A firm that rents small camera drones to film crews needs a bare frame for a ducted 3-inch quadcopter that flies close to people and indoors. Its own technicians add motors, electronics and battery. Hirers fly into door frames and drop the craft on concrete, so a broken duct must be changed on location, with pocket keys and no soldering. It is a middle-priced product: the firm buys spares regularly, but expects a frame to last many hires.

The maker is a small machining and moulding shop. It neither stocks nor cuts carbon-fibre laminate, and its printers run rigid filament only.

| Need | Target or limit |
|---|---|
| Volume | 2,000 frames a year |
| Bare frame mass | 115 g at most |
| Size without antennas, to fit the case | 230 × 210 × 60 mm at most |
| Propellers | 76.2 mm; blades 12 to 22 mm above the motor's foot |
| Motor seats | four M2 on a 12 mm circle, 5 mm shaft clearance |
| Thrust | 4 N per motor |
| Battery with action camera | 230 g on top, pressing with 8 N at full throttle; 15 mm strap |
| Knock | 30 N downward at any duct's outer fixing, no lasting damage |
| Main boards | 20 × 20 mm M2 or 30.5 × 30.5 mm M3 pattern, up to 36 mm square; 16 mm of height |
| Receiver board | another 20 × 20 mm M2 pattern |
| Video unit | 44 × 37.8 × 14.4 mm, plugs at both ends, needs cooling air |
| Camera | 20 mm wide, 21 mm high, face 5 mm ahead of its M2 side screws; tilts up 0 to 30° |
| Antennas | two SMA bulkhead sockets, at least 40° apart |
| Duct change | 5 minutes |

**Design reasoning**

**What breaks it**

Flight loads are small. Each motor lifts with 4 N, and the battery and action camera press down with 8 N. The knock governs: 30 N at a duct's outer fixing, at the end of a long lever. The other pressure is mass, because 115 g has to cover four ducts and everything between them.

**Four circles and a box**

A 76.2 mm propeller needs a duct with a throat of about 79 mm. With a rounded inlet the lip comes to 90 mm across. I put the motors 93 mm apart fore and aft, which leaves 3 mm between lips.

Crosswise I could use 93 mm too, but then no body fits between the ducts. The electronics would have to sit above them: 36 mm to the duct tops plus a 39 mm box is 75 mm, and the case allows 60. At 117 mm crosswise, a body 26 mm wide drops between the ducts and widens in the middle, where the four circles leave a lozenge. The outside is then 207 × 183 mm.

The video unit is too wide for the narrow part, so it goes in the lozenge. Lengthwise, its corners lie 46.6 mm from the motor axes, and the lips reach 44.9. That leaves room for a thin holder. Turned crosswise they would lie at 45.8 mm, with no room for a wall.

The body is two decks, 2 mm thick and 35 mm apart. That height adds up as 17.6 mm for the boards, 1.2 for the holder's floor, 14.4 for the unit and 1.8 for the battery strap. Eight pillars and two camera cheeks tie the decks together.

**Arms that can be changed**

Arms cut in one piece with the bottom deck would save two parts, but one broken arm would scrap the deck. I make each pair of arms a shallow V, clamped between the bottom deck and two pillars. The rear V is the front one turned round. Each arm's centre line runs through its pillar, 49.9 mm from the motor.

The knock acts 39.5 mm beyond the motor, so the lever is 89.4 mm. At the pillar the arm is 9.3 mm wide, less a 3.2 mm hole, and 3 mm thick. If that section takes the whole moment, the stress is 30 × 89.4 / (6.06 × 3²/6) = 295 MPa.

- Phenolic laminate breaks at 100 to 130 MPa.
- Aluminium 6061 yields at about 275 MPa.
- Aluminium 7075-T6 yields at about 500 MPa, but two V's of it weigh 32 g and bring the frame to 129 g.
- Carbon plate with layers in four directions breaks at roughly 400 to 600 MPa, and two V's of it weigh 18 g.

Only carbon brings the estimate down to 115 g, so I use that. A plain weave would be weaker here, since the arms lie 18° off its threads.

Under thrust the same section sees 22 MPa, and the motor rises about 0.2 mm.

The V's are bought in, ready cut and drilled, because the shop doesn't cut carbon. That costs more than aluminium cut from sheet. They taper to 6.2 mm at the tip, which keeps them narrow in the airstream.

The decks and cheeks are phenolic laminate, drilled and routed. The decks weigh about 20 g together; in aluminium they would weigh about 18 g more. Window corners have radii of 1 mm or more, so a 2 mm cutter makes them, and only the cheek slots need a finer one.

**Ducts**

One moulding with four rings would need a tool over 200 mm wide, and one crack would scrap all four. Each duct is instead symmetrical about its own arm, so one ABS part serves all corners, 8,000 a year from one injection mould. The wall is 1.2 mm. Between 12 and 22 mm above the motor's foot, the blade tips have 1.2 to 1.3 mm of room.

Three bosses hold it: one over the arm's tip and a pair over its root. They reach inside the propeller's circle, but end 8.8 mm up, below the blades. Their outer halves lie under the lip, so two slides must form the outside. M2 × 8 screws pass the 3 mm arm and enter the boss by 5 mm, 2.5 diameters.

The motor wires leave through a gate between the paired bosses, 9 mm wide and 3 mm high. It is open at the foot, so the duct lifts off over soldered wires. The duct also clears the deck edges by 0.3 mm in plan, so the decks stay on.

**Pillars and what grips them**

The pillars are turned from 6061 bar and tapped M3 at both ends. Four are 35 mm long; the four that stand on the arms are 32. They are waisted from 5.6 to 5 mm, which gives soft parts something to grip without screws.

The video unit's cradle and the antenna base are injection moulded in TPU, since the printers take no flexible filament. Their closed sleeves have three flats on a 4.8 mm circle, 0.2 mm tight on a waist. The wall bends between the flats to pass the knurled ends. The cradle's sleeves stand on the lower shoulders of the middle pillars. Its ends are open for plugs, its floor and sides for air, and four barbs hold the unit down.

The antenna base points one socket 30° up and the other 15° down, 45° apart. A channel 8.2 mm wide stops their hexagons from turning.

**Camera**

The cheeks stand 20 mm apart. Their shoulders are 0.1 mm higher than the pillars, so the deck screws clamp them, and their tabs wedge in round-ended slots. The camera turns on one pair of screws, with a second pair in curved slots that span 45°.

The nose pillars' waists begin 7 mm ahead of the pivot. At tilt t the camera's lower corner reaches 5 cos t + 10.5 sin t, so pillars in its way would stop it at 11 to 12°. Moving them 2.6 mm forward would free it, but put them further into the picture. They stand 13 mm from the middle instead, and the noses of both decks widen to hold them. Their waists then start 10.5 mm out, beside the 20 mm camera at any tilt.

**Putting it together**

1. The arms go on the bottom deck, with the short pillars on them, held by M3 × 10 from below.
2. The long pillars follow, with M3 × 6.
3. The technicians fit motors and boards here.
4. The cradle, cheeks and antenna base go in from above.
5. The ducts are screwed on from below.
6. The top deck closes the box with eight M3 × 6, and the foam battery pad is stuck on.

All M3 screws get thread lock, because the motors shake them. To change a duct, take off battery and propeller, undo three screws and lift.

**Check against the brief**

- **Mass: not shown, to be weighed.** I estimate 115 g, the limit itself: ducts 42, decks 20, arms 18, screws 13, pillars 12, soft parts and pad 8, cheeks 2. This counts the M3 threads as plain cylinders, which adds nearly 1 g. Nothing more is in hand, so a whole frame has to be weighed. If it is over, the duct walls must get thinner.
- **Size: met.** 207 × 183 × 50 mm against 230 × 210 × 60.
- **Propellers and motor seats: met.** The tips have at least 1.2 mm of room, and the bosses end 3.2 mm below the blades. Four M2 holes lie on a 12 mm circle round a 5 mm one.
- **Thrust: met.** The moment at the pillar is a thirteenth of the knock's: 22 MPa against roughly 400 to 600.
- **Battery load: met.** 8 N midway between pillars 62 mm apart gives 124 N mm. Across the windows 16.2 mm of deck is left, so the stress is about 12 MPa against 100 to 130. The strap has a notch 15.6 mm long between its corners.
- **Knock: arms and decks to be tested.** The arms see 295 MPa against roughly 400 to 600, but a hole weakens carbon more than metal. That loss has to be worked out before release, and the arms widened at the pillar if too little is left. I estimate 50 MPa in the decks, with a local peak near 90, against 100 to 130. In a harder crash the arms break where aluminium ones would take a set, and the decks crack sooner than carbon ones would.
- **Many hires: not shown.** I have no sum for drops on concrete or hits on door frames. The firm has yet to say from what height and how often; then whole craft must be dropped.
- **Boards: met.** 17.6 mm of height against 16, 40 mm between the cradle's webs for 36 mm boards, and both main patterns, with the receiver's at the tail.
- **Video unit: met for room and air openings; cooling and plugs to be tested.** The bay is 44.2 × 38 mm. Both ends are open, but the middle pillars stand 6 mm from them, so a longer plug has to sit beside a pillar. The cradle's corner posts reach only about 1 mm under the top deck's edge, so a hard landing upside down needs a test too; posts that slip past it must reach further in.
- **Camera: width and tilt met.** The camera reaches 10 mm from the middle and the nose pillars' waists start at 10.5 mm, so it passes them by 0.5 mm on each side. The slots' 45° cover the 30° of tilt. Whether the pillars show in the picture has to be tried; if so, they go further out.
- **Antennas: angle met, fit to be tested.** 45° against 40°. I estimate 0.7 mm between the sockets' tails; should they touch, the seats must move apart.
- **Duct change: to be tested.** Three screws and no soldering.
- **Price: not costed.** Three moulds with slides are the main outlay to recover at 2,000 a year.

design.py (build123d, millimetres) builds the pieces and their assembly, and ends with product, the parts list, where each made piece names the folder of its shop programs. Its other words: bodies: what moves as one, the first standing still; joins: how the copies of a body hold; order: each copy with the way it comes from, and how far; part_of: the larger machine; carries: the load of its use; yearly: how many are made in a year; spec: the ratings, loads, sizes and flows of such a product.

FILE: design.py
"""CLOUD-149 HD: frame kit of a ducted 3-inch filming quadcopter. +x is its right side, +y its nose."""
from math import cos, hypot, radians, sin, tan

from build123d import *


# Motor seats
MOTOR_X, MOTOR_Y = 58.5, 46.5
SWEEP = 18  # of each arm, from the crosswise direction

# Plates
DECK_T, ARM_T, CHEEK_T = 2, 3, 1.5
DECK_END = 78  # half of the decks' length
DECK_CHAMFER = 0.3  # round the outline, on both faces
M3_CLEAR, M2_CLEAR = 3.2, 2.2

# Pillars
LONG_PILLAR = 35
SHORT_PILLAR = LONG_PILLAR - ARM_T
PILLAR_END_D, PILLAR_WAIST_D = 5.6, 5
KNURL_L, PILLAR_CONE, PILLAR_CHAMFER = 6.5, 1, 0.3  # the diamond knurl is rolled on, and drawn plain
PILLAR_THREAD, PILLAR_PITCH, PILLAR_CORE = 3, 0.5, 2.5
THREAD_DEPTH, THREAD_MOUTH = 6.5, 3.6  # the core hole runs right through
NOSE_X, TAIL_X, END_Y = 13, 7.8, 74.5  # the nose pillars stand clear of the camera's sides, so that it can tilt between them
MID_X = 11
MID_Y = MOTOR_Y - (MOTOR_X - MID_X) * tan(radians(SWEEP))  # on the arms' centre lines

# Arm plate
ARM_ROOT_W, ARM_TIP_W = 10, 6.2
ARM_KNEE_R = 15
MOTOR_PAD_D, MOTOR_PAD_BLEND = 17, 6
MOTOR_PCD, MOTOR_HOLE_ANGLE, MOTOR_SHAFT_HOLE = 12, 45, 5  # M2 on a 12 mm circle: the seat of 1306 to 1506 motors
EAR_W, EAR_BLEND = 6.4, 2

# Duct
DUCT_WALL = 1.2
THROAT_D, DUCT_DRAFT = 78.9, 0.6  # round a 3-inch (76.2 mm) propeller
THROAT_H, FLARE_R, FLARE_ANGLE = 24.3, 5.3, 85
BEAD_H, BEAD_OUT, FOOT_LAND = 2, 0.25, 0.6
BOSS_CIRCLE_R, BOSS_SPREAD = 39.5, 11  # one boss over the arm's tip, a pair over its root
BOSS_ANGLES = (0, 180 - BOSS_SPREAD, 180 + BOSS_SPREAD)
BOSS_D, BOSS_SHANK_H, BOSS_H, BOSS_DRAFT, BOSS_BLEND = 6, 4, 8.8, 1.5, 0.5
PILOT_D, PILOT_DEPTH, PILOT_MOUTH = 1.6, 6, 0.3
WIRE_GATE_H = 3  # the motor's three wires leave between the paired bosses

# Camera cheeks
CAMERA_W = 20  # clear width for the DJI FPV camera
CHEEK_Y, CHEEK_W = 63, 15.5
CHEEK_NIP = 0.1  # the shoulders stand so much higher than the pillars, and the deck screws clamp them
CHEEK_X = (CAMERA_W + CHEEK_T) / 2
TAB_W, TAB_RELIEF_D, TAB_LEAD_IN = 6.5, 2, 0.4  # the tab's four edges wedge in the round ends of its slot
SLOT_L, SLOT_W = 7.3, 1.7
CAMERA_HOLE_D = 2.1  # for the camera's M2 screws
CAMERA_HOLES = [(4.5, 4), (2, 1), (4.5, -2), (-0.5, -2)]  # from the cheek's middle; the curved slot runs about the second
TILT_SLOT_R, TILT_SLOT_FROM, TILT_SLOT_ARC = 5.8, 100, 45

# Board stacks: the 20 x 20 M2 and 30.5 x 30.5 M3 standards
SMALL_STACK, LARGE_STACK, LARGE_STACK_HOLE = 20, 30.5, 3.1  # the middle stack
REAR_STACK_Y, REAR_STACK_LUG_R = -52.5, 3.2

# Outlines and windows: corners as (x, y, radius); outlines and paired windows are those of the right half
TOP_OUTLINE = [(7.3, 67.5, 2.5), (9.6, DECK_END, 3), (16.1, DECK_END, 2.8), (16.1, 70, 10), (13.1, 58, 40), (13.1, 35, 40), (18.9, 23.2, 3), (18.9, 11.3, 2), (15.5, 7.8, 2),
               (15.5, -7.8, 2), (18.9, -11.3, 2), (18.9, -23.2, 3), (14, -34, 40), (11, -DECK_END, 3), (4.8, -DECK_END, 3), (3.5, -63.5, 3.3)]
BOTTOM_OUTLINE = [(5.5, 75.5, 3), (8.5, DECK_END, 3), (16.1, DECK_END, 2.8), (16.1, 70, 10), (13.1, 58, 40), (13.1, 35, 40), (19.8, 22.5, 3), (19.8, 11.5, 2), (16, 8, 2),
                  (16, -8, 2), (19.8, -11.5, 2), (19.8, -22.5, 3), (14, -34, 40), (11, -DECK_END, 3), (5.5, -DECK_END, 3), (2, -74, 3)]
PAD_OUTLINE = [(7.4, 31, 1), (8, 27.2, 2.8), (15, 26.6, 1.5), (15, -26.6, 1.5), (7.4, -27.4, 3.4), (7.4, -34.7, 3.4), (13, -35, 1.2), (11, -62.6, 2.5)]
CROSS_END_WINDOW = [(0, 6.6, 1.9), (7.6, 22.7, 2), (-7.6, 22.7, 2)]
CROSS_SIDE_WINDOW = [(3.3, 0, 3), (11, -17.5, 1.5), (11, 17.5, 1.5)]
TOP_TAIL_WINDOW = [(2.1, -34.7, 1), (2.1, -47.3, 5), (4.8, -59.5, 1.5), (8.2, -59.5, 1.7), (9.5, -42.3, 1.5)]
TOP_NOSE_WINDOWS = [[(2.1, 49.8, 1), (8.6, 53.6, 1), (5.2, 63.3, 1), (2.1, 63.3, 1)],
                    [(2.1, 37, 1.5), (5.2, 32.3, 1.2), (9, 36.4, 1.5), (9, 48.6, 1.2), (2.1, 44.8, 1.2)]]
BOTTOM_MID_WINDOW = [(2, 1.8, 1.1), (4.4, 1.8, 1.1), (8.6, 21, 1.3), (2, 18.8, 1.2)]
BOTTOM_END_WINDOWS = [[(2, 57.5, 1.2), (6.5, 55.5, 1.2), (6.5, 71, 1.2), (2, 69.5, 1.2)],
                      [(2, 37.5, 1.2), (6.5, 38.5, 1.2), (6.5, 52, 1.2), (2, 53.5, 1.2)],
                      [(2, -37.3, 1.2), (2, -48.3, 1.2), (7.6, -52.5, 1.2), (7.6, -47, 2), (5, -44.3, 3), (4.8, -37.3, 1.2)],
                      [(2, -52.5, 1.2), (2, -69, 1.2), (6, -70.8, 1.5), (6.3, -56, 1.2)]]
PAD_T = 3

# Both bases: soft, with closed sleeves that grip the pillars by three flats and flex over the knurls
SLEEVE_BORE, SLEEVE_FLATS = PILLAR_WAIST_D - 0.2, 3  # between the flats: 0.2 tight on a waist, 0.8 on a knurl
SLEEVE_RELIEF = PILLAR_END_D + 0.2  # the rest of the bore clears a knurl
SLEEVE_MOUTH, SLEEVE_LEAD_IN = PILLAR_END_D, PILLAR_CONE  # the mouth has the shape of a pillar's shoulder
BASE_DRAFT = 0.5

# Antenna base: sizes from the middle between its sleeves, at their top
SLEEVE_D, ANTENNA_SLEEVE_H = 8.4, 10
SMA_HOLE_D = 6.6  # for the 1/4-36 thread of an SMA bulkhead socket
SMA_POCKET_W, SMA_WALL = 8.2, 1.5  # holds the sockets' 8 mm hexagons from turning; both seat with a 2 mm flange and a crimp tail of 4.5 x 8
BEAK_T = 4
BEAK_BACK, BEAK_BAND = 16, 3  # the upright band between the two faces
UPPER_FACE_L, UPPER_FACE_LEAN, UPPER_SEAT = 10, 30, 5  # the seat's distance from the band
LOWER_FACE_L, LOWER_FACE_LEAN, LOWER_SEAT = 11, 15, 6.2
BEAK_W, BEAK_TOP_W, BEAK_BOTTOM_W = 15.5, 7.5, 10.5
WEB_DROP, WEB_NOTCH_Y, WEB_RISE = 1.5, -7, 3  # the webs are notched behind the sleeves, and rise from there to the beak
WEB_END_Z, WEB_SPLAY = -4.5, 20

# Video unit base: takes the DJI FPV air unit
UNIT_L, UNIT_W, UNIT_H = 44, 37.8, 14.4
UNIT_PLAY, STRAP_ROOM = 0.1, 1.8  # the battery strap passes straight between the top plate and the unit and rails
BAY_L, BAY_W, BAY_H = UNIT_L + 2 * UNIT_PLAY, UNIT_W + 2 * UNIT_PLAY, UNIT_H + STRAP_ROOM
BAY_WALL, BAY_OUTER_R = 1.6, 3
BAY_FLOOR, BAY_R, BAY_LEAD_IN = 1.2, 0.8, 0.5
BAY_WINDOW_L, BAY_WINDOW_H, BAY_RAIL, BAY_WINDOW_CHAMFER = 28, 8, 2, 1.5
BAY_RAIL_L = 32  # between the corner posts, which bear under the top plate
BAY_PORT_W, BAY_SILL = 35, 2.5  # both ends are open for the unit's plugs, out to the antenna sockets at its corners
BARB_L, BARB_OVER, BARB_LAND, BARB_NIP = 4, 0.6, 0.4, 0.2  # one on each post, which presses the unit onto the floor
BAY_VENT_W, BAY_VENT_L, BAY_RIB = 29, 16, 4
BAY_SLEEVE_D, BAY_WEB_T, BAY_WEB_DROP, BAY_WEB_Y = 7.6, 3, 3, 20  # the webs reach in under the unit's ends

# Screws
BUTTON_D, BUTTON_H, BUTTON_RIM, BUTTON_CROWN_D, BUTTON_KEY = 5.7, 1.65, 0.25, 2.6, 2
DECK_SCREW_L, ARM_SCREW_L = 6, 10
CAP_THREAD, CAP_PITCH, CAP_L, CAP_D, CAP_H, CAP_KEY = 2, 0.4, 8, 3.8, 2, 1.5

# Levels
BOTTOM_Z = BUTTON_H  # the frame stands on its screw heads
ARM_Z = BOTTOM_Z + DECK_T
DUCT_Z = ARM_Z + ARM_T
TOP_Z = ARM_Z + LONG_PILLAR
PAD_Z = TOP_Z + DECK_T
BAY_Z = TOP_Z - BAY_H - BAY_FLOOR
SHOULDER_Z = DUCT_Z + KNURL_L  # of the short pillars' lower ends, on which the cradle's sleeves stand

# Places
SIDES = (1, -1)
QUARTERS = [(1, 1), (-1, 1), (-1, -1), (1, -1)]  # front right, front left, rear left, rear right
END_PILLARS = [(s * NOSE_X, END_Y) for s in SIDES] + [(s * TAIL_X, -END_Y) for s in SIDES]
MID_PILLARS = [(sx * MID_X, sy * MID_Y) for sx, sy in QUARTERS]
ROTORS = [Location((sx * MOTOR_X, sy * MOTOR_Y, 0), (0, 0, sy * (90 - sx * (90 - SWEEP)))) for sx, sy in QUARTERS]  # x runs out along the arm
BOSSES = [(BOSS_CIRCLE_R * cos(radians(a)), BOSS_CIRCLE_R * sin(radians(a))) for a in BOSS_ANGLES]
STANDING = (Align.CENTER, Align.CENTER, Align.MIN)


def flipped(corners, sx=1, sy=1):
    """The same corners in another quarter, still running the same way round."""
    return [(sx * x, sy * y, r) for x, y, r in corners][:: sx * sy]


def whole(half):
    """A symmetric outline from its right half."""
    return half[::-1] + flipped(half, -1)[::-1]


def rounded(corners):
    """A polygon with a radius of its own at each corner."""
    with BuildSketch(mode=Mode.PRIVATE) as shape:
        Polygon(*[(x, y) for x, y, _ in corners], align=None)
        for x, y, r in corners:
            fillet(shape.vertices().sort_by_distance((x, y, 0))[0], r)
    return shape.sketch


def pairs(windows):
    """Each window on the right and on the left."""
    return [flipped(window, s) for window in windows for s in SIDES]


BATTERY_WINDOWS = [flipped(CROSS_END_WINDOW, 1, s) for s in SIDES] + pairs([CROSS_SIDE_WINDOW, TOP_TAIL_WINDOW])


def make_top_plate():
    with BuildPart() as plate:
        extrude(rounded(whole(TOP_OUTLINE)), DECK_T)
        chamfer(plate.edges().filter_by(Plane.XY), DECK_CHAMFER)
        for window in BATTERY_WINDOWS + pairs(TOP_NOSE_WINDOWS):
            extrude(rounded(window), DECK_T, mode=Mode.SUBTRACT)
        with BuildSketch():
            with Locations([(s * CHEEK_X, CHEEK_Y) for s in SIDES]):
                SlotOverall(SLOT_L, SLOT_W, rotation=90)
        extrude(amount=DECK_T, mode=Mode.SUBTRACT)
        with Locations(END_PILLARS + MID_PILLARS):
            Hole(M3_CLEAR / 2)
    return plate.part


def make_bottom_plate():
    lugs = [(s * SMALL_STACK / 2, REAR_STACK_Y - SMALL_STACK / 2) for s in SIDES]
    with BuildPart() as plate:
        with BuildSketch() as outline:
            add(rounded(whole(BOTTOM_OUTLINE)))
            with Locations(lugs):
                Circle(REAR_STACK_LUG_R)
            fillet([v for lug in lugs for v in outline.vertices().sort_by_distance((*lug, 0))[:3] if 1 < abs(v.Y - lug[1]) < REAR_STACK_LUG_R], EAR_BLEND)
        extrude(amount=DECK_T)
        chamfer(plate.edges().filter_by(Plane.XY), DECK_CHAMFER)
        for window in [flipped(BOTTOM_MID_WINDOW, *q) for q in QUARTERS] + pairs(BOTTOM_END_WINDOWS):
            extrude(rounded(window), DECK_T, mode=Mode.SUBTRACT)
        with BuildSketch():
            with Locations([(s * CHEEK_X, CHEEK_Y) for s in SIDES]):
                SlotOverall(SLOT_L, SLOT_W, rotation=90)
        extrude(amount=DECK_T, mode=Mode.SUBTRACT)
        with Locations(END_PILLARS + MID_PILLARS):
            Hole(M3_CLEAR / 2)
        with GridLocations(LARGE_STACK, LARGE_STACK, 2, 2):
            Hole(LARGE_STACK_HOLE / 2)
        with Locations((0, 0), (0, REAR_STACK_Y)), GridLocations(SMALL_STACK, SMALL_STACK, 2, 2):
            Hole(M2_CLEAR / 2)
    return plate.part


def make_arm_plate():
    """The front pair of arms, as one shallow V; the rear pair is the same plate turned round."""
    knee = -MOTOR_X / cos(radians(SWEEP))
    with BuildSketch(mode=Mode.PRIVATE) as arm:  # about the motor's axis, x outward
        Polygon((knee - ARM_ROOT_W, -ARM_ROOT_W / 2), (BOSS_CIRCLE_R, -ARM_TIP_W / 2), (BOSS_CIRCLE_R, ARM_TIP_W / 2), (knee - ARM_ROOT_W, ARM_ROOT_W / 2), align=None)
        with Locations(BOSSES[0]):
            Circle(ARM_TIP_W / 2)
        Circle(MOTOR_PAD_D / 2)
        fillet([v for v in arm.vertices() if abs(hypot(v.X, v.Y) - MOTOR_PAD_D / 2) < 0.01], MOTOR_PAD_BLEND)
        ear_x, ear_y = BOSSES[1]
        with Locations((ear_x, 0)):
            SlotCenterToCenter(2 * ear_y, EAR_W, rotation=90)
        fillet([v for v in arm.vertices() if abs(v.X - ear_x) < EAR_W and abs(v.Y) < ARM_ROOT_W / 2], EAR_BLEND)
    with BuildPart() as plate:
        with BuildSketch() as outline:
            with Locations(ROTORS[0]):
                add(arm.sketch)
            split(bisect_by=Plane.YZ)
            mirror(about=Plane.YZ)
            fillet([v for v in outline.vertices() if abs(v.X) < 0.01], ARM_KNEE_R)
        extrude(amount=ARM_T, dir=(0, 0, 1))
        with Locations(ROTORS[:2]):
            Hole(MOTOR_SHAFT_HOLE / 2)
            with PolarLocations(MOTOR_PCD / 2, 4, start_angle=MOTOR_HOLE_ANGLE):
                Hole(M2_CLEAR / 2)
            with Locations(BOSSES):
                Hole(M2_CLEAR / 2)
        with Locations(MID_PILLARS[:2]):
            Hole(M3_CLEAR / 2)
    return plate.part


def make_side_plate():
    """A camera cheek, lying flat: x is forward, y is up."""
    height = LONG_PILLAR + CHEEK_NIP
    with BuildPart() as plate:
        with BuildSketch() as outline:
            Rectangle(TAB_W, LONG_PILLAR + 2 * DECK_T)
            chamfer(outline.vertices(), TAB_LEAD_IN)
            Rectangle(CHEEK_W, height)
            with GridLocations(TAB_W + TAB_RELIEF_D, height, 2, 2):
                Circle(TAB_RELIEF_D / 2, mode=Mode.SUBTRACT)
            with BuildLine(mode=Mode.PRIVATE) as path:
                CenterArc(CAMERA_HOLES[1], TILT_SLOT_R, TILT_SLOT_FROM, TILT_SLOT_ARC)
            SlotArc(path.edge(), CAMERA_HOLE_D, mode=Mode.SUBTRACT)
        extrude(amount=CHEEK_T)
        with Locations(CAMERA_HOLES):
            Hole(CAMERA_HOLE_D / 2)
    return plate.part


def duct_wall():
    """The wall's section as (radius, height): foot, throat and the two sides of the lip."""
    throat, lean = THROAT_D / 2, tan(radians(DUCT_DRAFT))
    centre = Vector(throat + FLARE_R, THROAT_H)
    out = Vector(-cos(radians(FLARE_ANGLE)), sin(radians(FLARE_ANGLE)))
    return Vector(throat - THROAT_H * lean, 0), Vector(throat, THROAT_H), centre + out * FLARE_R, centre + out * (FLARE_R - DUCT_WALL)


def pilot_holes():
    """The room that the three round-nosed core pins leave in the bosses."""
    with BuildPart(mode=Mode.PRIVATE) as pins:
        with Locations(BOSSES):
            Cylinder(PILOT_D / 2, PILOT_DEPTH, align=STANDING)
        fillet(pins.edges().group_by(Axis.Z)[-1], BOSS_BLEND)
        with Locations(BOSSES):
            Cone(PILOT_D / 2 + PILOT_MOUTH, PILOT_D / 2, PILOT_MOUTH, align=STANDING)
    return pins.part


def make_duct():
    foot, throat, lip_top, lip_under = duct_wall()
    wall = Vector(DUCT_WALL, 0)
    bead_top = foot + (throat - foot) * (BEAD_H / THROAT_H) + wall
    shank_r = BOSS_D / 2 - BOSS_SHANK_H * tan(radians(BOSS_DRAFT))
    with BuildPart(mode=Mode.PRIVATE) as boss:
        with BuildSketch(Plane.XZ):
            with BuildLine():
                Polyline((0, BOSS_H), (0, 0), (BOSS_D / 2, 0), (shank_r, BOSS_SHANK_H))
                Spline((shank_r, BOSS_SHANK_H), (0, BOSS_H), tangents=[(shank_r - BOSS_D / 2, BOSS_SHANK_H), (-1, 0)], tangent_scalars=(1.3, 0.9))
            make_face()
        revolve(axis=Axis.Z)
    with BuildPart() as duct:
        with BuildSketch(Plane.XZ):
            with BuildLine():
                Polyline(foot + (FOOT_LAND, 0), foot, throat)
                RadiusArc(throat, lip_top, FLARE_R)
                SagittaArc(lip_top, lip_under, DUCT_WALL / 2)
                RadiusArc(lip_under, throat + wall, DUCT_WALL - FLARE_R)
                Line(throat + wall, bead_top)
                ThreePointArc(bead_top, bead_top + (BEAD_OUT, -BEAD_H / 3), foot + (FOOT_LAND, 0))
            make_face()
        revolve(axis=Axis.Z)
        with BuildSketch():
            Polygon((0, 0), *[(2 * x, 2 * y) for x, y in BOSSES[1:]], align=None)
        extrude(amount=WIRE_GATE_H, mode=Mode.SUBTRACT)
        with Locations(BOSSES):
            add(boss.part)
        fillet([e for e in duct.edges().filter_by(GeomType.BSPLINE) if abs((e @ 0.5).Z - WIRE_GATE_H) > 0.01], BOSS_BLEND)
        add(pilot_holes(), mode=Mode.SUBTRACT)
    return duct.part


def pillar(length):
    """A waisted standoff with knurled ends, tapped M3 from both."""
    end_r, waist_r = PILLAR_END_D / 2, PILLAR_WAIST_D / 2
    half = [(PILLAR_CORE / 2, THREAD_DEPTH), (PILLAR_THREAD / 2, THREAD_DEPTH),
            (PILLAR_THREAD / 2, (THREAD_MOUTH - PILLAR_THREAD) / 2), (THREAD_MOUTH / 2, 0), (end_r - PILLAR_CHAMFER, 0), (end_r, PILLAR_CHAMFER),
            (end_r, KNURL_L), (waist_r, KNURL_L + PILLAR_CONE)]
    with BuildPart() as post:
        with BuildSketch(Plane.XZ):
            Polygon(*half, *[(r, length - z) for r, z in half[::-1]], align=None)
        revolve(axis=Axis.Z)
    return post.part


def make_long_pillar():
    return pillar(LONG_PILLAR)


def make_short_pillar():
    return pillar(SHORT_PILLAR)


def make_battery_pad():
    with BuildPart() as pad:
        extrude(rounded(whole(PAD_OUTLINE)), PAD_T)
        for window in BATTERY_WINDOWS:
            extrude(rounded(window), PAD_T, mode=Mode.SUBTRACT)
    return pad.part


def sleeve_bore(length):
    """The room in a sleeve, from its mouth upward, with one flat toward -x; it has its nominal size half way."""
    flare = length / 2 * tan(radians(BASE_DRAFT))
    with BuildPart(mode=Mode.PRIVATE) as bore:
        with BuildSketch():
            Circle(SLEEVE_RELIEF / 2 + flare)
            RegularPolygon(SLEEVE_BORE / 2 + flare, SLEEVE_FLATS, major_radius=False, mode=Mode.INTERSECT)
        extrude(amount=length, taper=BASE_DRAFT)
        Cone(SLEEVE_MOUTH / 2, SLEEVE_BORE / 2, SLEEVE_LEAD_IN, align=STANDING)
    return bore.part


def sleeve_mouths(places, z):
    """The sleeves' lower ends, each turned so that a flat of its bore lies toward the middle."""
    return [Location((x, y, z), (0, 0, 0 if x > 0 else 180)) for x, y in places]


def beak_faces():
    """The beak's upper and lower face, each as (y, z) of its edge at the band, the way along it, and the way inward."""
    up = Vector(sin(radians(UPPER_FACE_LEAN)), cos(radians(UPPER_FACE_LEAN)))
    down = Vector(sin(radians(LOWER_FACE_LEAN)), -cos(radians(LOWER_FACE_LEAN)))
    return (Vector(-BEAK_BACK, BEAK_BAND), up, Vector(up.Y, -up.X)), (Vector(-BEAK_BACK, 0), down, Vector(-down.Y, down.X))


def beak_profile():
    """The beak and its webs from the side, as (y, z): from the sleeves' foot round the chin and the ridge to the sleeves' top."""
    (high, up, up_in), (low, down, _) = beak_faces()
    ridge, chin = high + up * UPPER_FACE_L, low + down * LOWER_FACE_L
    inner = ridge + up_in * BEAK_T
    fold = Axis(inner, up).intersect(Axis((0, 0), Vector(-1, 0).rotate(Axis.Z, -WEB_RISE)))
    return Vector(-SLEEVE_D / 2, -ANTENNA_SLEEVE_H), chin, low, high, ridge, inner, Vector(fold), Vector(0, 0)


def sma_mouths():
    """The planes of the two sockets' holes on the outer faces; z points inward."""
    return [Plane((0, *tuple(edge + along * seat)[:2]), x_dir=(1, 0, 0), z_dir=(0, way.X, way.Y)) for (edge, along, way), seat in zip(beak_faces(), (UPPER_SEAT, LOWER_SEAT))]


def sma_pocket():
    """The channel behind both seats: open below and toward the nose, and gabled over the upper socket's hexagon."""
    (high, up, up_in), (low, down, down_in) = beak_faces()
    half, corner = SMA_POCKET_W / 2, SMA_POCKET_W / 2 / cos(radians(30))
    seat = high + up * UPPER_SEAT + up_in * SMA_WALL
    top, bottom = high + up * BEAK_BACK + up_in * SMA_WALL, low + down * BEAK_BACK + down_in * SMA_WALL
    fold = Vector(Axis(top, up).intersect(Axis(bottom, down)))
    side = [(half, bottom.Y), (half, seat.Y + up.Y * corner / 2)]
    with BuildPart(mode=Mode.PRIVATE) as pocket:
        with BuildSketch(Plane.XZ.offset(-fold.X)):
            Polygon(*side, (0, seat.Y + up.Y * corner), *[(-x, z) for x, z in side[::-1]], align=None)
        extrude(amount=SLEEVE_D - fold.X, dir=(0, 1, 0), taper=-BASE_DRAFT)
        with BuildSketch(Plane.YZ):
            Polygon(fold, bottom, (SLEEVE_D, bottom.Y), (SLEEVE_D, top.Y), top, align=None)
        extrude(amount=SMA_POCKET_W, both=True, mode=Mode.INTERSECT)
    return pocket.part


def make_antenna_base():
    """Two sleeves and two webs that carry a folded plate, with an SMA seat in each of its faces."""
    foot, chin, low, high, ridge, inner, fold, top = beak_profile()
    root = Vector(TAIL_X, 0) + Vector(SLEEVE_D / 2, 0).rotate(Axis.Z, -WEB_SPLAY)
    tip = Vector(BEAK_W / 2, WEB_END_Z * tan(radians(-LOWER_FACE_LEAN)) - BEAK_BACK, WEB_END_Z)
    facet = [tip, Vector(BEAK_BOTTOM_W / 2, chin.X, chin.Y), Vector(TAIL_X, foot.X, foot.Y)]
    with BuildPart(mode=Mode.PRIVATE) as webs:
        with BuildSketch(Plane.YZ):
            Polygon((0, foot.Y), foot, chin, low, (low.X, fold.Y), fold, top, align=None)
        extrude(amount=root.X, both=True)
        with BuildSketch():
            side = [(TAIL_X, 0), (root.X, root.Y), (tip.X, tip.Y), (tip.X, -BEAK_BACK)]
            Polygon(*side, *[(-x, y) for x, y in side[::-1]], align=None)
        extrude(amount=BEAK_BACK, both=True, mode=Mode.INTERSECT)
        with Locations((0, WEB_NOTCH_Y, -WEB_DROP)):
            Box(2 * root.X, BEAK_BACK, BEAK_BAND, align=(Align.CENTER, Align.MIN, Align.MIN), mode=Mode.SUBTRACT)
        split(bisect_by=Plane(tip, z_dir=(facet[2] - tip).cross(facet[1] - tip)))
        split(bisect_by=Plane.YZ)
        mirror(about=Plane.YZ)
    with BuildPart() as base:
        with BuildSketch(Plane.YZ):
            Polygon((low.X, fold.Y), high, ridge, inner, fold, align=None)
        extrude(amount=BEAK_W, both=True)
        with BuildSketch(Plane.XZ.offset(BEAK_BACK)):
            side = [(BEAK_W / 2, 0), (BEAK_W / 2, high.Y), (BEAK_TOP_W / 2, ridge.Y)]
            Polygon(*side, *[(-x, z) for x, z in side[::-1]], align=None)
        extrude(amount=BEAK_BACK, dir=(0, 1, 0), taper=-BASE_DRAFT, mode=Mode.INTERSECT)
        add(webs.part)
        with Locations([(s * TAIL_X, 0, -ANTENNA_SLEEVE_H) for s in SIDES]):
            Cylinder(SLEEVE_D / 2, ANTENNA_SLEEVE_H, align=STANDING)
        with Locations(sleeve_mouths([(s * TAIL_X, 0) for s in SIDES], -ANTENNA_SLEEVE_H)):
            add(sleeve_bore(ANTENNA_SLEEVE_H), mode=Mode.SUBTRACT)
        add(sma_pocket(), mode=Mode.SUBTRACT)
        with Locations(*sma_mouths()):
            Cylinder(SMA_HOLE_D / 2, 2 * BEAK_T, mode=Mode.SUBTRACT)
    return base.part


def bay_window():
    """The outline of the cradle's side windows, on its middle plane."""
    with BuildSketch(Plane.YZ, mode=Mode.PRIVATE) as window:
        with Locations((0, BAY_FLOOR + UNIT_H - BAY_RAIL - BAY_WINDOW_H / 2)):
            Rectangle(BAY_WINDOW_L, BAY_WINDOW_H)
        chamfer(window.vertices(), BAY_WINDOW_CHAMFER)
    return window.sketch


def make_video_base():
    """A cradle whose sleeves grip the waists of the four middle pillars and stand on their lower shoulders; the top plate is its lid."""
    height, sill, drop, lean = BAY_FLOOR + BAY_H, BAY_FLOOR + BAY_SILL, BAY_Z - SHOULDER_Z, tan(radians(BASE_DRAFT))
    sleeve_r, barb_x, barb_z = BAY_SLEEVE_D / 2, UNIT_W / 2 - BARB_OVER, BAY_FLOOR + UNIT_H - BARB_NIP
    mouth_x = BAY_W / 2 + BAY_H * lean + BAY_LEAD_IN
    with BuildPart() as base:
        with BuildSketch():
            RectangleRounded(BAY_W + 2 * BAY_WALL, BAY_L + 2 * BAY_WALL, BAY_OUTER_R)
        extrude(amount=height, taper=BASE_DRAFT)
        for rise in (sill, -BAY_WEB_DROP):
            with BuildSketch():
                with GridLocations(2 * MID_X, MID_Y + BAY_WEB_Y, 2, 2):
                    Rectangle(BAY_WEB_T, MID_Y - BAY_WEB_Y)
            extrude(amount=rise, taper=BASE_DRAFT)
        with BuildSketch(Plane.XY.offset(BAY_FLOOR)):
            RectangleRounded(BAY_W, BAY_L, BAY_R)
        extrude(amount=BAY_H, taper=-BASE_DRAFT, mode=Mode.SUBTRACT)
        chamfer(base.faces().sort_by(Axis.Z)[-1].inner_wires()[0].edges(), BAY_LEAD_IN)
        with BuildSketch(Plane.XY.offset(sill)):
            Rectangle(BAY_PORT_W, 2 * MID_Y)
        extrude(amount=height, taper=-BASE_DRAFT, mode=Mode.SUBTRACT)
        with Locations((0, 0, BAY_FLOOR + UNIT_H)):
            Box(2 * BAY_W, BAY_RAIL_L, STRAP_ROOM, align=STANDING, mode=Mode.SUBTRACT)
        extrude(bay_window(), BAY_W, both=True, mode=Mode.SUBTRACT)
        with BuildSketch(*[Plane.XZ.offset(s * (BAY_RAIL_L + BARB_L) / 2) for s in SIDES]):
            Polygon((barb_x, barb_z), (mouth_x, barb_z), (mouth_x, height), (barb_x, barb_z + BARB_LAND), align=None)
            mirror(about=Plane.YZ)
        extrude(amount=BARB_L / 2, both=True)
        with BuildSketch():  # cooling air
            with GridLocations(0, BAY_VENT_L + BAY_RIB, 1, 2):
                RectangleRounded(BAY_VENT_W, BAY_VENT_L, BAY_OUTER_R)
        extrude(amount=BAY_FLOOR, mode=Mode.SUBTRACT)
        with Locations(MID_PILLARS):
            Cone(sleeve_r, sleeve_r - sill * lean, sill, align=STANDING)
            with Locations((0, 0, -drop)):
                Cone(sleeve_r - drop * lean, sleeve_r, drop, align=STANDING)
        with Locations(sleeve_mouths(MID_PILLARS, -drop)):
            add(sleeve_bore(drop + sill), mode=Mode.SUBTRACT)
    return base.part


def button_screw(length):
    """ISO 7380 M3."""
    with BuildPart() as screw:
        with BuildSketch(Plane.XZ):
            with BuildLine():
                r, crown = PILLAR_THREAD / 2, BUTTON_CROWN_D / 2
                Polyline((crown, BUTTON_H), (0, BUTTON_H), (0, -length), (PILLAR_CORE / 2, -length), (r, r - PILLAR_CORE / 2 - length), (r, 0), (BUTTON_D / 2, 0), (BUTTON_D / 2, BUTTON_RIM))
                RadiusArc((BUTTON_D / 2, BUTTON_RIM), (crown, BUTTON_H), -BUTTON_D / 2)
            make_face()
        revolve(axis=Axis.Z)
        with BuildSketch(Plane.XY.offset(BUTTON_H)):
            RegularPolygon(BUTTON_KEY / 2, 6, major_radius=False)
        extrude(amount=-BUTTON_KEY / 2, mode=Mode.SUBTRACT)
    return screw.part


def make_deck_screw():
    return button_screw(DECK_SCREW_L)


def make_arm_screw():
    return button_screw(ARM_SCREW_L)


def make_duct_screw():
    """M2 socket cap screw, which forms its own thread in the duct's boss."""
    with BuildPart() as screw:
        Cylinder(CAP_D / 2, CAP_H, align=STANDING)
        with Locations((0, 0, -CAP_L)):
            Cylinder(CAP_THREAD / 2, CAP_L, align=STANDING)
        ends = screw.edges().filter_by(GeomType.CIRCLE).sort_by(Axis.Z)
        chamfer([ends[0], ends[-1]], CAP_PITCH / 2)
        with BuildSketch(Plane.XY.offset(CAP_H)):
            RegularPolygon(CAP_KEY / 2, 6, major_radius=False)
        extrude(amount=-CAP_H / 2, mode=Mode.SUBTRACT)
    return screw.part


if __name__ == "__main__":
    arm_plate, side_plate, duct = make_arm_plate(), make_side_plate(), make_duct()
    long_pillar, short_pillar = make_long_pillar(), make_short_pillar()
    deck_screw, arm_screw, duct_screw = make_deck_screw(), make_arm_screw(), make_duct_screw()
    HEAD_DOWN = (180, 0, 0)
    assembly = Compound(children=[
        Location((0, 0, BOTTOM_Z)) * make_bottom_plate(),  # Bottom plate-1
        *[Location((0, 0, ARM_Z), (0, 0, turn)) * arm_plate for turn in (0, 180)],  # Arm plate
        *[Location((x, y, ARM_Z)) * long_pillar for x, y in END_PILLARS],  # Long pillar
        *[Location((x, y, DUCT_Z)) * short_pillar for x, y in MID_PILLARS],  # Short pillar
        *[Location(Plane.YZ.shift_origin((0, CHEEK_Y, (ARM_Z + TOP_Z) / 2)).offset(s * CHEEK_X - CHEEK_T / 2)) * side_plate for s in SIDES],  # Side plate
        Location((0, 0, BAY_Z)) * make_video_base(),  # Video unit base-1
        Location((0, -END_Y, TOP_Z)) * make_antenna_base(),  # Antenna base-1
        *[Location((0, 0, DUCT_Z)) * rotor * duct for rotor in ROTORS],  # Duct
        Location((0, 0, TOP_Z)) * make_top_plate(),  # Top plate-1
        Location((0, 0, PAD_Z)) * make_battery_pad(),  # Battery pad-1
        *[Location((x, y, BOTTOM_Z), HEAD_DOWN) * arm_screw for x, y in MID_PILLARS],  # Arm screw, thread lock
        *[Location((x, y, BOTTOM_Z), HEAD_DOWN) * deck_screw for x, y in END_PILLARS],  # Deck screw, thread lock
        *[Location((x, y, PAD_Z)) * deck_screw for x, y in END_PILLARS + MID_PILLARS],  # Deck screw, thread lock
        *[rotor * Location((x, y, ARM_Z), HEAD_DOWN) * duct_screw for rotor in ROTORS for x, y in BOSSES],  # Duct screw
    ])


def copies(name, first, last):
    return [f"{name}-{n}" for n in range(first, last + 1)]


ABOVE, BELOW = [0, 0, 1], [0, 0, -1]
DECK_SCREW, ARM_SCREW = "Deck screw, thread lock", "Arm screw, thread lock"
THRUST = 4  # newtons, of a 1408 motor with a 3-inch propeller at full throttle
KNOCK = 30  # newtons, on a duct's outer boss
LAMINATE = {"material": "phenolic laminate", "finish": "#34363a plastic"}
ARM_CARBON = {"material": "carbon fibre", "finish": "#34363a plastic"}  # plate with layers in four directions, bought in ready cut and drilled
SOFT = {"material": "TPU", "finish": "black plastic"}  # 95 Shore A; moulded rather than printed

# The kit is sold bare: motors, propellers, boards, video unit and battery are the builder's, so it has no drives and no cables.
product = {
    "name": "CLOUD-149 HD ducted FPV cinewhoop frame kit",
    "yearly": 2000,
    "part_of": "3-inch FPV quadcopter",
    "pieces": {
        "Bottom plate": {"folder": "bottom_plate", **LAMINATE},
        "Top plate": {"folder": "top_plate", **LAMINATE},
        "Arm plate": {"folder": "arm_plate", **ARM_CARBON},
        "Side plate": {"folder": "side_plate", **LAMINATE},
        "Duct": {"folder": "duct", "material": "ABS", "finish": "#f0282a plastic"},
        "Long pillar": {"folder": "long_pillar", "material": "aluminium 6061-T6", "finish": "#1d1d20 anodised"},
        "Short pillar": {"folder": "short_pillar", "material": "aluminium 6061-T6", "finish": "#1d1d20 anodised"},
        "Antenna base": {"folder": "antenna_base", **SOFT},
        "Video unit base": {"folder": "video_base", **SOFT},
        "Battery pad": {"folder": "battery_pad", "material": "foam", "finish": "#2a2c2c rubber"},
        DECK_SCREW: {"bought": f"ISO7380 M3x{DECK_SCREW_L}", "finish": "blackened steel"},
        ARM_SCREW: {"bought": f"ISO7380 M3x{ARM_SCREW_L}", "finish": "blackened steel"},
        "Duct screw": {"bought": f"thread-forming socket cap screw M2x{CAP_L}", "material": "bolt steel 23MnB4", "finish": "blackened steel", "grams": 0.3,
                       "threads": [{"male": True, "d": CAP_THREAD, "pitch": -CAP_PITCH, "from": [0, 0, 0], "to": [0, 0, -CAP_L]}]},
    },
    "bodies": {"frame": ["Bottom plate-1"]},
    "joins": [["Battery pad-1", "Top plate-1", "glue"],  # its self-adhesive back
              *[["Antenna base-1", post, "press"] for post in copies("Long pillar", 3, 4)],  # pushed on by hand: its sleeves flex over the knurls
              *[["Video unit base-1", post, "press"] for post in copies("Short pillar", 1, 4)]],  # likewise, down over the waists to the shoulders
    "order": [
        {"put": ["Bottom plate-1"]},
        {"put": copies("Arm plate", 1, 2), "from": ABOVE, "travel": 10},
        {"put": copies("Short pillar", 1, 4), "from": ABOVE, "travel": 10},
        {"put": copies(ARM_SCREW, 1, 4), "from": BELOW, "travel": 15},
        {"put": copies("Long pillar", 1, 4), "from": ABOVE, "travel": 40},
        {"put": copies(DECK_SCREW, 1, 4), "from": BELOW, "travel": 10},
        {"put": ["Video unit base-1"], "from": ABOVE, "travel": 25},
        {"put": copies("Side plate", 1, 2), "from": ABOVE, "travel": 45},
        {"put": ["Antenna base-1"], "from": ABOVE, "travel": 20},
        {"put": copies("Duct", 1, 4), "from": ABOVE, "travel": 50},
        {"put": copies("Duct screw", 1, 12), "from": BELOW, "travel": 12},
        {"put": ["Top plate-1"], "from": ABOVE, "travel": 20},
        {"put": copies(DECK_SCREW, 5, 12), "from": ABOVE, "travel": 20},
        {"put": ["Battery pad-1"], "from": ABOVE, "travel": 15},
    ],
    "carries": [{"on": ["Battery pad-1"], "newtons": 8}],  # 230 g of battery and action camera at full throttle
    "spec": {"grams": 115,
             "mates": [["Arm plate-1", f"PCD {MOTOR_PCD}"], ["Bottom plate-1", f"holes {SMALL_STACK}"], ["Bottom plate-1", f"holes {LARGE_STACK}"]],
             "loads": [{"on": f"Arm plate-{1 if sy > 0 else 2}", "newtons": THRUST, "way": ABOVE, "at": [sx * MOTOR_X, sy * MOTOR_Y, DUCT_Z]} for sx, sy in QUARTERS]
             + [{"on": "Arm plate-1", "newtons": KNOCK, "way": BELOW, "at": list((ROTORS[0] * Location((*BOSSES[0], DUCT_Z))).position)}]},
}
